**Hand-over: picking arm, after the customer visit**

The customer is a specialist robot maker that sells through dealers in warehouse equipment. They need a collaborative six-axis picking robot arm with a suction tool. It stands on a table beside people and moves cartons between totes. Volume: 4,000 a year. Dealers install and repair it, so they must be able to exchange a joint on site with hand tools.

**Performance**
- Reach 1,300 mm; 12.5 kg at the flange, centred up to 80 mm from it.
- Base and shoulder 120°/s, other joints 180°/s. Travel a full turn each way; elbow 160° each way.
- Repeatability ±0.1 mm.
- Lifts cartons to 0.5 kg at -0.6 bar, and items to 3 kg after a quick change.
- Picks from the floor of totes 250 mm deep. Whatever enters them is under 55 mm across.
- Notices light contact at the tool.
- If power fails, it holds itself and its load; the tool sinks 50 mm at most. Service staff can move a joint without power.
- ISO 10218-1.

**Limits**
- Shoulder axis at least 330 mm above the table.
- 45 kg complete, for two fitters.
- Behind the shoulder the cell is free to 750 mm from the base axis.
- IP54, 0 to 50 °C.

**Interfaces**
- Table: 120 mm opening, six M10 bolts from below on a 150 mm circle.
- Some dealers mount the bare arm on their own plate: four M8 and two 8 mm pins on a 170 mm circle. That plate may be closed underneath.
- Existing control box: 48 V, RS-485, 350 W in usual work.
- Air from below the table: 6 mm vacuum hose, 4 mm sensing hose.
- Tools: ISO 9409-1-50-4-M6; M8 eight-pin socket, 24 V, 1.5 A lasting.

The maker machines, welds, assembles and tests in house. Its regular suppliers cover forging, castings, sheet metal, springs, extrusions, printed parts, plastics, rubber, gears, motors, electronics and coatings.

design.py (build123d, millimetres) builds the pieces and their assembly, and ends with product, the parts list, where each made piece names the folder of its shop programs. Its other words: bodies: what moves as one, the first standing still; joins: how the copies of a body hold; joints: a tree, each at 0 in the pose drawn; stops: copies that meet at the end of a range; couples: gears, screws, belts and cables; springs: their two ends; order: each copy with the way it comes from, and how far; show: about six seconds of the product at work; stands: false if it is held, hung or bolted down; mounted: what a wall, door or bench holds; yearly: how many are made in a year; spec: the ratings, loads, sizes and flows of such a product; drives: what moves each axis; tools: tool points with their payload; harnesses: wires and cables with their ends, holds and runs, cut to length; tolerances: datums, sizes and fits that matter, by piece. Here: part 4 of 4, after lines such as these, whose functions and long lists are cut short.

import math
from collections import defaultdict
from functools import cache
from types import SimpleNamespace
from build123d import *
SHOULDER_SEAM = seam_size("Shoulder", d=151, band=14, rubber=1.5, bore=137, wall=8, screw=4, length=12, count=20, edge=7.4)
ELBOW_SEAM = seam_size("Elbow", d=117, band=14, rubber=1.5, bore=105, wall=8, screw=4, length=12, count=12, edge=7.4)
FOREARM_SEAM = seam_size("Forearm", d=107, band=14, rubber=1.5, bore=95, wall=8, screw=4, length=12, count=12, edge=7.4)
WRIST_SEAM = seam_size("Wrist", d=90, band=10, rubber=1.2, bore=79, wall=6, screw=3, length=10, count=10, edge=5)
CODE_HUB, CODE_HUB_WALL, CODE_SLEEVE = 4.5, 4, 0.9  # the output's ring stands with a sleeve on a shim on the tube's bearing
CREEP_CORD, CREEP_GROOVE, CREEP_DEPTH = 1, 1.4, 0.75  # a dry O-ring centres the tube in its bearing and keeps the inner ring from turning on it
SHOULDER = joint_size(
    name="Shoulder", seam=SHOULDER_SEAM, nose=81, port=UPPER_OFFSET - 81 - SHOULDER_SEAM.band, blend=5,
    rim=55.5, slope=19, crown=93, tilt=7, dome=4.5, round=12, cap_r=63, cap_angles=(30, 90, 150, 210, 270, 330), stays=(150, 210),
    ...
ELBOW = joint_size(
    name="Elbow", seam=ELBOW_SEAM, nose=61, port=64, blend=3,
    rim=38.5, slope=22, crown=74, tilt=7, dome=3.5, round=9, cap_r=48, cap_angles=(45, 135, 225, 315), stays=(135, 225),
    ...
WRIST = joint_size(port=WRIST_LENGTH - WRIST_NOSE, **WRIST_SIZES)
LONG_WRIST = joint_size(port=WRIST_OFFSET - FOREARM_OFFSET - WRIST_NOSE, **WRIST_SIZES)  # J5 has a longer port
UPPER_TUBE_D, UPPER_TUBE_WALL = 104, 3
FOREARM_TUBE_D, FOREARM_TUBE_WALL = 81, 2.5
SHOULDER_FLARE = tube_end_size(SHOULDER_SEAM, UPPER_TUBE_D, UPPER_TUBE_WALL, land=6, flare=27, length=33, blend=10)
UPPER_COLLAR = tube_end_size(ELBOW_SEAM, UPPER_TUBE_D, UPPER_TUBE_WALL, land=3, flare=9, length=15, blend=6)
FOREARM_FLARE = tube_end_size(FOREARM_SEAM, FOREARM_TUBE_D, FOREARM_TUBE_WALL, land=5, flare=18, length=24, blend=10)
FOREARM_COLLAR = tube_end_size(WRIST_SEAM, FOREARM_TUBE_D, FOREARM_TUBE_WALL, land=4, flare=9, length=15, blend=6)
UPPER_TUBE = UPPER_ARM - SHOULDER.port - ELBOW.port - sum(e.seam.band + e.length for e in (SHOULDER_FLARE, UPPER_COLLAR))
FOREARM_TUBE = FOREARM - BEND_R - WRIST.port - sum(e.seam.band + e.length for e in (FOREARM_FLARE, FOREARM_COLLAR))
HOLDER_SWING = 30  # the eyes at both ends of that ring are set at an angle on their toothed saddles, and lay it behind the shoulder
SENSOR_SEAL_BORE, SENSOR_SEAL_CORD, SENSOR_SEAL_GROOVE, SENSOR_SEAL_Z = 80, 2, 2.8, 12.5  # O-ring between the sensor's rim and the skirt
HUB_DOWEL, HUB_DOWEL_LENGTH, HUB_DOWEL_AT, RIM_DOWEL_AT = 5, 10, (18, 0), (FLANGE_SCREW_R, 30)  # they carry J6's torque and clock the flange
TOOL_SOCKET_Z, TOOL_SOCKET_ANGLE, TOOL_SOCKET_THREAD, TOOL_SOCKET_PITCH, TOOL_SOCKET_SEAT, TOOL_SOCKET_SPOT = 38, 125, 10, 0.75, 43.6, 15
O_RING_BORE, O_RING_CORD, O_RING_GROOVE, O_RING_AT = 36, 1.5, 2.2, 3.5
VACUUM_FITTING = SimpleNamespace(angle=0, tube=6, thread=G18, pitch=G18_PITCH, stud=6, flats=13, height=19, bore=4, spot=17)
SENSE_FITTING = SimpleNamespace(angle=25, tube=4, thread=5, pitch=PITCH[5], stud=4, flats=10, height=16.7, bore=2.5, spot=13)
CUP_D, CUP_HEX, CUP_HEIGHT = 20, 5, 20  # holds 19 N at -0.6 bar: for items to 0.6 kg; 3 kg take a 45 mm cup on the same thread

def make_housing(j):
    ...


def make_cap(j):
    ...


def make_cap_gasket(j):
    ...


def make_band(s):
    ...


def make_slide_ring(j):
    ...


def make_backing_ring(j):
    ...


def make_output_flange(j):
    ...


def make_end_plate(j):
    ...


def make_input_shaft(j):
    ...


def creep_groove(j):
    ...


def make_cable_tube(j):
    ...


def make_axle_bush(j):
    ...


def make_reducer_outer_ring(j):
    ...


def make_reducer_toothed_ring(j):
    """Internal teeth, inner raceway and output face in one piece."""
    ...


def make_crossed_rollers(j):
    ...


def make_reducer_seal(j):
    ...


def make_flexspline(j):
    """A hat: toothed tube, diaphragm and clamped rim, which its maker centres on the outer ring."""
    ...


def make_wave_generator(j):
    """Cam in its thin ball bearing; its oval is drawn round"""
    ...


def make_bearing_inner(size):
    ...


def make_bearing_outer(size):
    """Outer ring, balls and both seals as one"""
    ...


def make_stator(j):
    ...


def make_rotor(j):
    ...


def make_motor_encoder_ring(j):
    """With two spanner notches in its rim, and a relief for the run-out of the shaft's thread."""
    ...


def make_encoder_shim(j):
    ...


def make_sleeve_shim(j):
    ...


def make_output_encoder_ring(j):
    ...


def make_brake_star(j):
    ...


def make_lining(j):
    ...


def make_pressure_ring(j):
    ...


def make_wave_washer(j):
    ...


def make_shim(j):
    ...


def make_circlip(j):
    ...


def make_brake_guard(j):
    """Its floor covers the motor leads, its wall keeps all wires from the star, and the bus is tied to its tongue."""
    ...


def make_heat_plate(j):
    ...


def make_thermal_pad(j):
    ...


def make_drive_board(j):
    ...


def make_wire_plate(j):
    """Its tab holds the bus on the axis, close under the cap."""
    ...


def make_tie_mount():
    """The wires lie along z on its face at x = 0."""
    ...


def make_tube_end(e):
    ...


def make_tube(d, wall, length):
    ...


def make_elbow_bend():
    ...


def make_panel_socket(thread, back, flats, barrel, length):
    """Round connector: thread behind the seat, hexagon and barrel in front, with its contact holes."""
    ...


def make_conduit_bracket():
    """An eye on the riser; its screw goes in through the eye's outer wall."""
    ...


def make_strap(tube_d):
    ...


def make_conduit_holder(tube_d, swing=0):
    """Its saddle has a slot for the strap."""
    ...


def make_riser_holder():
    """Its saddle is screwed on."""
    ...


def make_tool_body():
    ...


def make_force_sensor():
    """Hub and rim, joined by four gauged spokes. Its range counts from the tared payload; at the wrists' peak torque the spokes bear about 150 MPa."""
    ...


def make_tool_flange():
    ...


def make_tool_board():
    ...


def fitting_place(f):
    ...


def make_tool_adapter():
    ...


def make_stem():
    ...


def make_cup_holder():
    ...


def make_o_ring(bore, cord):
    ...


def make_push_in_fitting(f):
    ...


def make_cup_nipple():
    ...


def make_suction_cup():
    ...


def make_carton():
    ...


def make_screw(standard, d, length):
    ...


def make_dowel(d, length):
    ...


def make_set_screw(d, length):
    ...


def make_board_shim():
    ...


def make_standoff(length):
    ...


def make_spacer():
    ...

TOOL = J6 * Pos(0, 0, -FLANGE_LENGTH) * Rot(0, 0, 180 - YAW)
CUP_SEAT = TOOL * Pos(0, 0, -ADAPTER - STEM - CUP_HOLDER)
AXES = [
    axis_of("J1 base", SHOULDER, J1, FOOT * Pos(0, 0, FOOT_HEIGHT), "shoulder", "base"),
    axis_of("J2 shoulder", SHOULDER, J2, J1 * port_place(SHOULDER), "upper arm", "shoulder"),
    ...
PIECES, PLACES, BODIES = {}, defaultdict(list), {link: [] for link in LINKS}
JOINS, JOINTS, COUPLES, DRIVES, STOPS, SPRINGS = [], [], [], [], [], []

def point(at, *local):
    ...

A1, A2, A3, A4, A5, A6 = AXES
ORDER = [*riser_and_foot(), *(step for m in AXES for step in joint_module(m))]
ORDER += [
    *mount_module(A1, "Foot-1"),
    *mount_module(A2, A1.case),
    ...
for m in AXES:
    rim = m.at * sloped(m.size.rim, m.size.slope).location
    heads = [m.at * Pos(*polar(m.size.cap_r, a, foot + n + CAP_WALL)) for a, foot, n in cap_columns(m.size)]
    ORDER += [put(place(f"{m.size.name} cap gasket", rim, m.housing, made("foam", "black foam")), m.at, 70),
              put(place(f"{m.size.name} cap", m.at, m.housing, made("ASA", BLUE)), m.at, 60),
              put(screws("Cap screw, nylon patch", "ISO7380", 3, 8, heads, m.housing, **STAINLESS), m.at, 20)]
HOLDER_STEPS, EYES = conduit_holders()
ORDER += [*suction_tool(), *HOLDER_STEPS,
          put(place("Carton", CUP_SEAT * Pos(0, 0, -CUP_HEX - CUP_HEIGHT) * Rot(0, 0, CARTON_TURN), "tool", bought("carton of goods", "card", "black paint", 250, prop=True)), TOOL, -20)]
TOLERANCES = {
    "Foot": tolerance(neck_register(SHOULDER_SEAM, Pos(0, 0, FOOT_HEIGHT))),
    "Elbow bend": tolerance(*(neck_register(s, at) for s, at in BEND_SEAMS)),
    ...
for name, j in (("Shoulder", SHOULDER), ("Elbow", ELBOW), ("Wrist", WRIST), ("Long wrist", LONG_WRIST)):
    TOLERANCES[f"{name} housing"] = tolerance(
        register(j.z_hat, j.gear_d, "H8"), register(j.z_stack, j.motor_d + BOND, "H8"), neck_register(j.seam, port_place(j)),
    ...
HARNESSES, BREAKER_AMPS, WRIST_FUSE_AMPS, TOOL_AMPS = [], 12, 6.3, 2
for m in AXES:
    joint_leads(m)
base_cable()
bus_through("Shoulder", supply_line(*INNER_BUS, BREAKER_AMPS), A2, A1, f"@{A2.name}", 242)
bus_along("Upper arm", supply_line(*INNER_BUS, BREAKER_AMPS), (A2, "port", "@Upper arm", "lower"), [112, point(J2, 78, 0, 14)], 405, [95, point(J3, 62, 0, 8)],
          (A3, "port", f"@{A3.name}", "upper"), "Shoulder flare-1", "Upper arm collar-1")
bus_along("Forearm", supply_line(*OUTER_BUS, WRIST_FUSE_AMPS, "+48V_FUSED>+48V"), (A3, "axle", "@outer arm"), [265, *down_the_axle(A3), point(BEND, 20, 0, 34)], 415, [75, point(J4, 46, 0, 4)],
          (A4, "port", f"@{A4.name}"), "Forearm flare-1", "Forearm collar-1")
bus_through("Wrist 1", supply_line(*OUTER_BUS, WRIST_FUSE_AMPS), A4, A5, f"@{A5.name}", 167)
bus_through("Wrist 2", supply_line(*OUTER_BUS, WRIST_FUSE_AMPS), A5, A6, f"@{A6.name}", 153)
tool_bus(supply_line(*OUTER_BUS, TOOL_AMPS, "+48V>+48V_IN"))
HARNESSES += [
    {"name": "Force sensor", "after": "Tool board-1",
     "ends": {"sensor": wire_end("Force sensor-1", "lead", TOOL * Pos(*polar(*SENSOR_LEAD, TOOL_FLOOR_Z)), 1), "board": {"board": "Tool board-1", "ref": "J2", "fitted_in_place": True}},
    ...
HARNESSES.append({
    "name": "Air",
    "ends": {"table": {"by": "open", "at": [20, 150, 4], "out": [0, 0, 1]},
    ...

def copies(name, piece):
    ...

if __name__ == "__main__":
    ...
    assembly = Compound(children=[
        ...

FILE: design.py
        *copies("Shoulder output encoder ring", make_output_encoder_ring(SHOULDER)),  # Shoulder output encoder ring
        *copies("Shoulder output encoder shim", make_sleeve_shim(SHOULDER)),  # Shoulder output encoder shim
        *copies("Encoder set screw, thread lock", make_set_screw(3, CODE_HUB_WALL)),  # Encoder set screw, thread lock
        *copies("Board shim", make_board_shim()),  # Board shim
        *copies("Drive board screw, thread lock", make_screw("ISO7380", 3, 6)),  # Drive board screw, thread lock
        *copies("Standoff 50", make_standoff(50)),  # Standoff 50
        *copies("Standoff 45", make_standoff(45)),  # Standoff 45
        *copies("Standoff 12", make_standoff(12)),  # Standoff 12
        *copies("Standoff 25", make_standoff(25)),  # Standoff 25
        *copies("Shoulder wire plate", make_wire_plate(SHOULDER)),  # Shoulder wire plate
        *copies("Shoulder brake star, slips at 4.2 N m", make_brake_star(SHOULDER)),  # Shoulder brake star, slips at 4.2 N m
        *copies("Shoulder brake lining", make_lining(SHOULDER)),  # Shoulder brake lining
        *copies("Shoulder pressure ring", make_pressure_ring(SHOULDER)),  # Shoulder pressure ring
        *copies("Shoulder wave washer", make_wave_washer(SHOULDER)),  # Shoulder wave washer
        *copies("Shoulder shim", make_shim(SHOULDER)),  # Shoulder shim
        *copies("Shoulder circlip", make_circlip(SHOULDER)),  # Shoulder circlip
        *copies("Shoulder encoder shim", make_encoder_shim(SHOULDER)),  # Shoulder encoder shim
        *copies("Shoulder motor encoder ring", make_motor_encoder_ring(SHOULDER)),  # Shoulder motor encoder ring
        *copies("Heat plate screw, thread lock", make_screw("ISO7380", 3, 8)),  # Heat plate screw, thread lock
        *copies("Elbow housing", make_housing(ELBOW)),  # Elbow housing
        *copies("Elbow motor stator", make_stator(ELBOW)),  # Elbow motor stator
        *copies("Elbow brake guard", make_brake_guard(ELBOW)),  # Elbow brake guard
        *copies("Elbow end plate", make_end_plate(ELBOW)),  # Elbow end plate
        *copies("Elbow input shaft", make_input_shaft(ELBOW)),  # Elbow input shaft
        *copies("Elbow motor rotor", make_rotor(ELBOW)),  # Elbow motor rotor
        *copies("Bearing 6807 inner ring", make_bearing_inner(ELBOW.rear)),  # Bearing 6807 inner ring
        *copies("Bearing 6807 outer ring", make_bearing_outer(ELBOW.rear)),  # Bearing 6807 outer ring
        *copies("Elbow flexspline", make_flexspline(ELBOW)),  # Elbow flexspline
        *copies("Elbow wave generator", make_wave_generator(ELBOW)),  # Elbow wave generator
        *copies("Elbow reducer outer ring", make_reducer_outer_ring(ELBOW)),  # Elbow reducer outer ring
        *copies("Elbow crossed rollers", make_crossed_rollers(ELBOW)),  # Elbow crossed rollers
        *copies("Elbow reducer lip seal", make_reducer_seal(ELBOW)),  # Elbow reducer lip seal
        *copies("Elbow reducer toothed ring", make_reducer_toothed_ring(ELBOW)),  # Elbow reducer toothed ring
        *copies("Elbow reducer screw, thread lock", make_screw("ISO4762", 4, 40)),  # Elbow reducer screw, thread lock
        *copies("Bearing 6806 inner ring", make_bearing_inner(ELBOW.front)),  # Bearing 6806 inner ring
        *copies("Bearing 6806 outer ring", make_bearing_outer(ELBOW.front)),  # Bearing 6806 outer ring
        *copies("Elbow output flange", make_output_flange(ELBOW)),  # Elbow output flange
        *copies("Elbow cable tube", make_cable_tube(ELBOW)),  # Elbow cable tube
        *copies("Elbow tube O ring", make_o_ring(creep_groove(ELBOW)[0], CREEP_CORD)),  # Elbow tube O ring
        *copies("Elbow axle bush", make_axle_bush(ELBOW)),  # Elbow axle bush
        *copies("Bearing 6704 inner ring", make_bearing_inner(ELBOW.steady)),  # Bearing 6704 inner ring
        *copies("Bearing 6704 outer ring", make_bearing_outer(ELBOW.steady)),  # Bearing 6704 outer ring
        *copies("Elbow flange screw, thread lock", make_screw("ISO4762", 4, 16)),  # Elbow flange screw, thread lock
        *copies("Elbow slide ring", make_slide_ring(ELBOW)),  # Elbow slide ring
        *copies("Elbow backing ring", make_backing_ring(ELBOW)),  # Elbow backing ring
        *copies("Elbow heat plate", make_heat_plate(ELBOW)),  # Elbow heat plate
        *copies("Elbow thermal pad", make_thermal_pad(ELBOW)),  # Elbow thermal pad
        *copies("Elbow drive board", make_drive_board(ELBOW)),  # Elbow drive board
        *copies("Elbow output encoder ring", make_output_encoder_ring(ELBOW)),  # Elbow output encoder ring
        *copies("Elbow output encoder shim", make_sleeve_shim(ELBOW)),  # Elbow output encoder shim
        *copies("Standoff 35", make_standoff(35)),  # Standoff 35
        *copies("Standoff 15", make_standoff(15)),  # Standoff 15
        *copies("Elbow wire plate", make_wire_plate(ELBOW)),  # Elbow wire plate
        *copies("Elbow brake star, slips at 1.95 N m", make_brake_star(ELBOW)),  # Elbow brake star, slips at 1.95 N m
        *copies("Elbow brake lining", make_lining(ELBOW)),  # Elbow brake lining
        *copies("Elbow pressure ring", make_pressure_ring(ELBOW)),  # Elbow pressure ring
        *copies("Elbow wave washer", make_wave_washer(ELBOW)),  # Elbow wave washer
        *copies("Elbow shim", make_shim(ELBOW)),  # Elbow shim
        *copies("Elbow circlip", make_circlip(ELBOW)),  # Elbow circlip
        *copies("Elbow encoder shim", make_encoder_shim(ELBOW)),  # Elbow encoder shim
        *copies("Elbow motor encoder ring", make_motor_encoder_ring(ELBOW)),  # Elbow motor encoder ring
        *copies("Wrist housing", make_housing(WRIST)),  # Wrist housing
        *copies("Wrist motor stator", make_stator(WRIST)),  # Wrist motor stator
        *copies("Wrist brake guard", make_brake_guard(WRIST)),  # Wrist brake guard
        *copies("Wrist end plate", make_end_plate(WRIST)),  # Wrist end plate
        *copies("Wrist input shaft", make_input_shaft(WRIST)),  # Wrist input shaft
        *copies("Wrist motor rotor", make_rotor(WRIST)),  # Wrist motor rotor
        *copies("Wrist flexspline", make_flexspline(WRIST)),  # Wrist flexspline
        *copies("Wrist wave generator", make_wave_generator(WRIST)),  # Wrist wave generator
        *copies("Wrist reducer outer ring", make_reducer_outer_ring(WRIST)),  # Wrist reducer outer ring
        *copies("Wrist crossed rollers", make_crossed_rollers(WRIST)),  # Wrist crossed rollers
        *copies("Wrist reducer lip seal", make_reducer_seal(WRIST)),  # Wrist reducer lip seal
        *copies("Wrist reducer toothed ring", make_reducer_toothed_ring(WRIST)),  # Wrist reducer toothed ring
        *copies("Wrist reducer screw, thread lock", make_screw("ISO4762", 3, 35)),  # Wrist reducer screw, thread lock
        *copies("Bearing 6805 inner ring", make_bearing_inner(WRIST.front)),  # Bearing 6805 inner ring
        *copies("Bearing 6805 outer ring", make_bearing_outer(WRIST.front)),  # Bearing 6805 outer ring
        *copies("Wrist output flange", make_output_flange(WRIST)),  # Wrist output flange
        *copies("Wrist cable tube", make_cable_tube(WRIST)),  # Wrist cable tube
        *copies("Wrist tube O ring", make_o_ring(creep_groove(WRIST)[0], CREEP_CORD)),  # Wrist tube O ring
        *copies("Wrist axle bush", make_axle_bush(WRIST)),  # Wrist axle bush
        *copies("Bearing 6703 inner ring", make_bearing_inner(WRIST.steady)),  # Bearing 6703 inner ring
        *copies("Bearing 6703 outer ring", make_bearing_outer(WRIST.steady)),  # Bearing 6703 outer ring
        *copies("Wrist flange screw, thread lock", make_screw("ISO4762", 3, 12)),  # Wrist flange screw, thread lock
        *copies("Wrist slide ring", make_slide_ring(WRIST)),  # Wrist slide ring
        *copies("Wrist backing ring", make_backing_ring(WRIST)),  # Wrist backing ring
        *copies("Wrist heat plate", make_heat_plate(WRIST)),  # Wrist heat plate
        *copies("Wrist thermal pad", make_thermal_pad(WRIST)),  # Wrist thermal pad
        *copies("Wrist drive board", make_drive_board(WRIST)),  # Wrist drive board
        *copies("Wrist output encoder ring", make_output_encoder_ring(WRIST)),  # Wrist output encoder ring
        *copies("Wrist output encoder shim", make_sleeve_shim(WRIST)),  # Wrist output encoder shim
        *copies("Standoff 20", make_standoff(20)),  # Standoff 20
        *copies("Standoff 18", make_standoff(18)),  # Standoff 18
        *copies("Wrist wire plate", make_wire_plate(WRIST)),  # Wrist wire plate
        *copies("Wrist brake star, slips at 0.8 N m", make_brake_star(WRIST)),  # Wrist brake star, slips at 0.8 N m
        *copies("Wrist brake lining", make_lining(WRIST)),  # Wrist brake lining
        *copies("Wrist pressure ring", make_pressure_ring(WRIST)),  # Wrist pressure ring
        *copies("Wrist wave washer", make_wave_washer(WRIST)),  # Wrist wave washer
        *copies("Wrist shim", make_shim(WRIST)),  # Wrist shim
        *copies("Wrist circlip", make_circlip(WRIST)),  # Wrist circlip
        *copies("Wrist encoder shim", make_encoder_shim(WRIST)),  # Wrist encoder shim
        *copies("Wrist motor encoder ring", make_motor_encoder_ring(WRIST)),  # Wrist motor encoder ring
        *copies("Long wrist housing", make_housing(LONG_WRIST)),  # Long wrist housing
        *copies("Seam screw M4, thread lock", make_screw("ISO10642", 4, 12)),  # Seam screw M4, thread lock
        *copies("Shoulder band", make_band(SHOULDER_SEAM)),  # Shoulder band
        *copies("Upper arm tube", make_tube(UPPER_TUBE_D, UPPER_TUBE_WALL, UPPER_TUBE)),  # Upper arm tube
        *copies("Shoulder flare", make_tube_end(SHOULDER_FLARE)),  # Shoulder flare
        *copies("Upper arm collar", make_tube_end(UPPER_COLLAR)),  # Upper arm collar
        *copies("Tie mount", make_tie_mount()),  # Tie mount
        *copies("Elbow band", make_band(ELBOW_SEAM)),  # Elbow band
        *copies("Elbow bend", make_elbow_bend()),  # Elbow bend
        *copies("Forearm tube", make_tube(FOREARM_TUBE_D, FOREARM_TUBE_WALL, FOREARM_TUBE)),  # Forearm tube
        *copies("Forearm flare", make_tube_end(FOREARM_FLARE)),  # Forearm flare
        *copies("Forearm collar", make_tube_end(FOREARM_COLLAR)),  # Forearm collar
        *copies("Forearm band", make_band(FOREARM_SEAM)),  # Forearm band
        *copies("Seam screw M3, thread lock", make_screw("ISO10642", 3, 10)),  # Seam screw M3, thread lock
        *copies("Wrist band", make_band(WRIST_SEAM)),  # Wrist band
        *copies("Tool body", make_tool_body()),  # Tool body
        *copies("Force sensor", make_force_sensor()),  # Force sensor
        *copies("Sensor O ring", make_o_ring(SENSOR_SEAL_BORE, SENSOR_SEAL_CORD)),  # Sensor O ring
        *copies("Sensor hub dowel", make_dowel(HUB_DOWEL, HUB_DOWEL_LENGTH)),  # Sensor hub dowel
        *copies("Tool flange", make_tool_flange()),  # Tool flange
        *copies("Tool socket", make_panel_socket(TOOL_SOCKET_THREAD, 5, 12, 10, 6)),  # Tool socket
        *copies("Sensor screw, thread lock", make_screw("ISO10642", 4, 10)),  # Sensor screw, thread lock
        *copies("Tool flange screw, thread lock", make_screw("ISO10642", 3, 8)),  # Tool flange screw, thread lock
        *copies("Tool board spacer", make_spacer()),  # Tool board spacer
        *copies("Tool board", make_tool_board()),  # Tool board
        *copies("Tool board screw, thread lock", make_screw("ISO7380", 3, 8)),  # Tool board screw, thread lock
        *copies("Shoulder cap gasket", make_cap_gasket(SHOULDER)),  # Shoulder cap gasket
        *copies("Shoulder cap", make_cap(SHOULDER)),  # Shoulder cap
        *copies("Cap screw, nylon patch", make_screw("ISO7380", 3, 8)),  # Cap screw, nylon patch
        *copies("Elbow cap gasket", make_cap_gasket(ELBOW)),  # Elbow cap gasket
        *copies("Elbow cap", make_cap(ELBOW)),  # Elbow cap
        *copies("Wrist cap gasket", make_cap_gasket(WRIST)),  # Wrist cap gasket
        *copies("Wrist cap", make_cap(WRIST)),  # Wrist cap
        *copies("Conduit bracket", make_conduit_bracket()),  # Conduit bracket
        *copies("Bracket screw, thread lock", make_screw("ISO4762", 5, 12)),  # Bracket screw, thread lock
        *copies("Riser conduit holder", make_riser_holder()),  # Riser conduit holder
        *copies("Holder screw, thread lock", make_screw("ISO7380", 5, 14)),  # Holder screw, thread lock
        *copies("Shoulder conduit holder", make_conduit_holder(UPPER_TUBE_D, -HOLDER_SWING)),  # Shoulder conduit holder
        *copies("Upper arm conduit holder", make_conduit_holder(UPPER_TUBE_D)),  # Upper arm conduit holder
        *copies("Upper arm strap", make_strap(UPPER_TUBE_D)),  # Upper arm strap
        *copies("Forearm conduit holder", make_conduit_holder(FOREARM_TUBE_D)),  # Forearm conduit holder
        *copies("Forearm strap", make_strap(FOREARM_TUBE_D)),  # Forearm strap
        *copies("Tool adapter", make_tool_adapter()),  # Tool adapter
        *copies("Adapter dowel", make_dowel(6, 12)),  # Adapter dowel
        *copies("Tool stem", make_stem()),  # Tool stem
        *copies("Cup holder", make_cup_holder()),  # Cup holder
        *copies("Stem O ring", make_o_ring(O_RING_BORE, O_RING_CORD)),  # Stem O ring
        *copies("Cup nipple", make_cup_nipple()),  # Cup nipple
        *copies("Suction cup", make_suction_cup()),  # Suction cup
        *copies("Vacuum fitting", make_push_in_fitting(VACUUM_FITTING)),  # Vacuum fitting
        *copies("Sensing fitting", make_push_in_fitting(SENSE_FITTING)),  # Sensing fitting
        *copies("Adapter screw, thread lock", make_screw("ISO4762", 6, 20)),  # Adapter screw, thread lock
        *copies("Test port screw, thread sealant", make_screw("ISO7380", 5, 8)),  # Test port screw, thread sealant
        *copies("Carton", make_carton()),  # Carton
    ])

product = {
    "name": "Collaborative six-axis picking robot arm with suction tool",
    "yearly": 4000,
    "pieces": PIECES,
    "bodies": BODIES,
    "joins": JOINS,
    "joints": JOINTS,
    "couples": COUPLES,
    "stops": STOPS,
    "springs": SPRINGS,
    "drives": DRIVES,
    "tools": [{"on": "Tool flange-1", "at": point(TOOL), "payload_kg": 12.5}],  # less with its centre over 80 mm from the flange
    "harnesses": HARNESSES,
    "order": ORDER,
    "tolerances": TOLERANCES,
    "stands": False,
    "mounted": ["Riser foot-1"],
    "show": [
        {"move": {A1.name: 110, A2.name: 30, A3.name: -30, A4.name: 0, A5.name: 0, A6.name: -60}, "seconds": 1.4},
        {"move": {A2.name: 48, A3.name: -22, A4.name: 26, A5.name: 20}, "seconds": 0.8},
        {"move": {A2.name: 28, A3.name: -35, A4.name: -7, A5.name: 0}, "seconds": 0.8},
        {"move": {A1.name: -35, A2.name: 25, A3.name: -25, A4.name: 0, A6.name: 30}, "seconds": 1.8},
        {"move": {A2.name: 40, A3.name: -12, A4.name: 28}, "seconds": 0.7},
        {"move": {m.name: 0 for m in AXES}, "seconds": 1.2},
    ],
    "spec": {
        "grams": 40500,
        "volts": 48,
        "watts": 350,
        "ip": 54,
        "celsius": [0, 50],
        "flows": [{"of": "air", "bar": -0.6, "in": point(CUP_SEAT, 0, 0, -CUP_HEX), "out": point(TOOL * fitting_place(VACUUM_FITTING), 0, 0, 1), "bore": 3}],
        "mates": [["Foot-1", "PCD 170"], ["Tool flange-1", "PCD 50"]],
    },
}
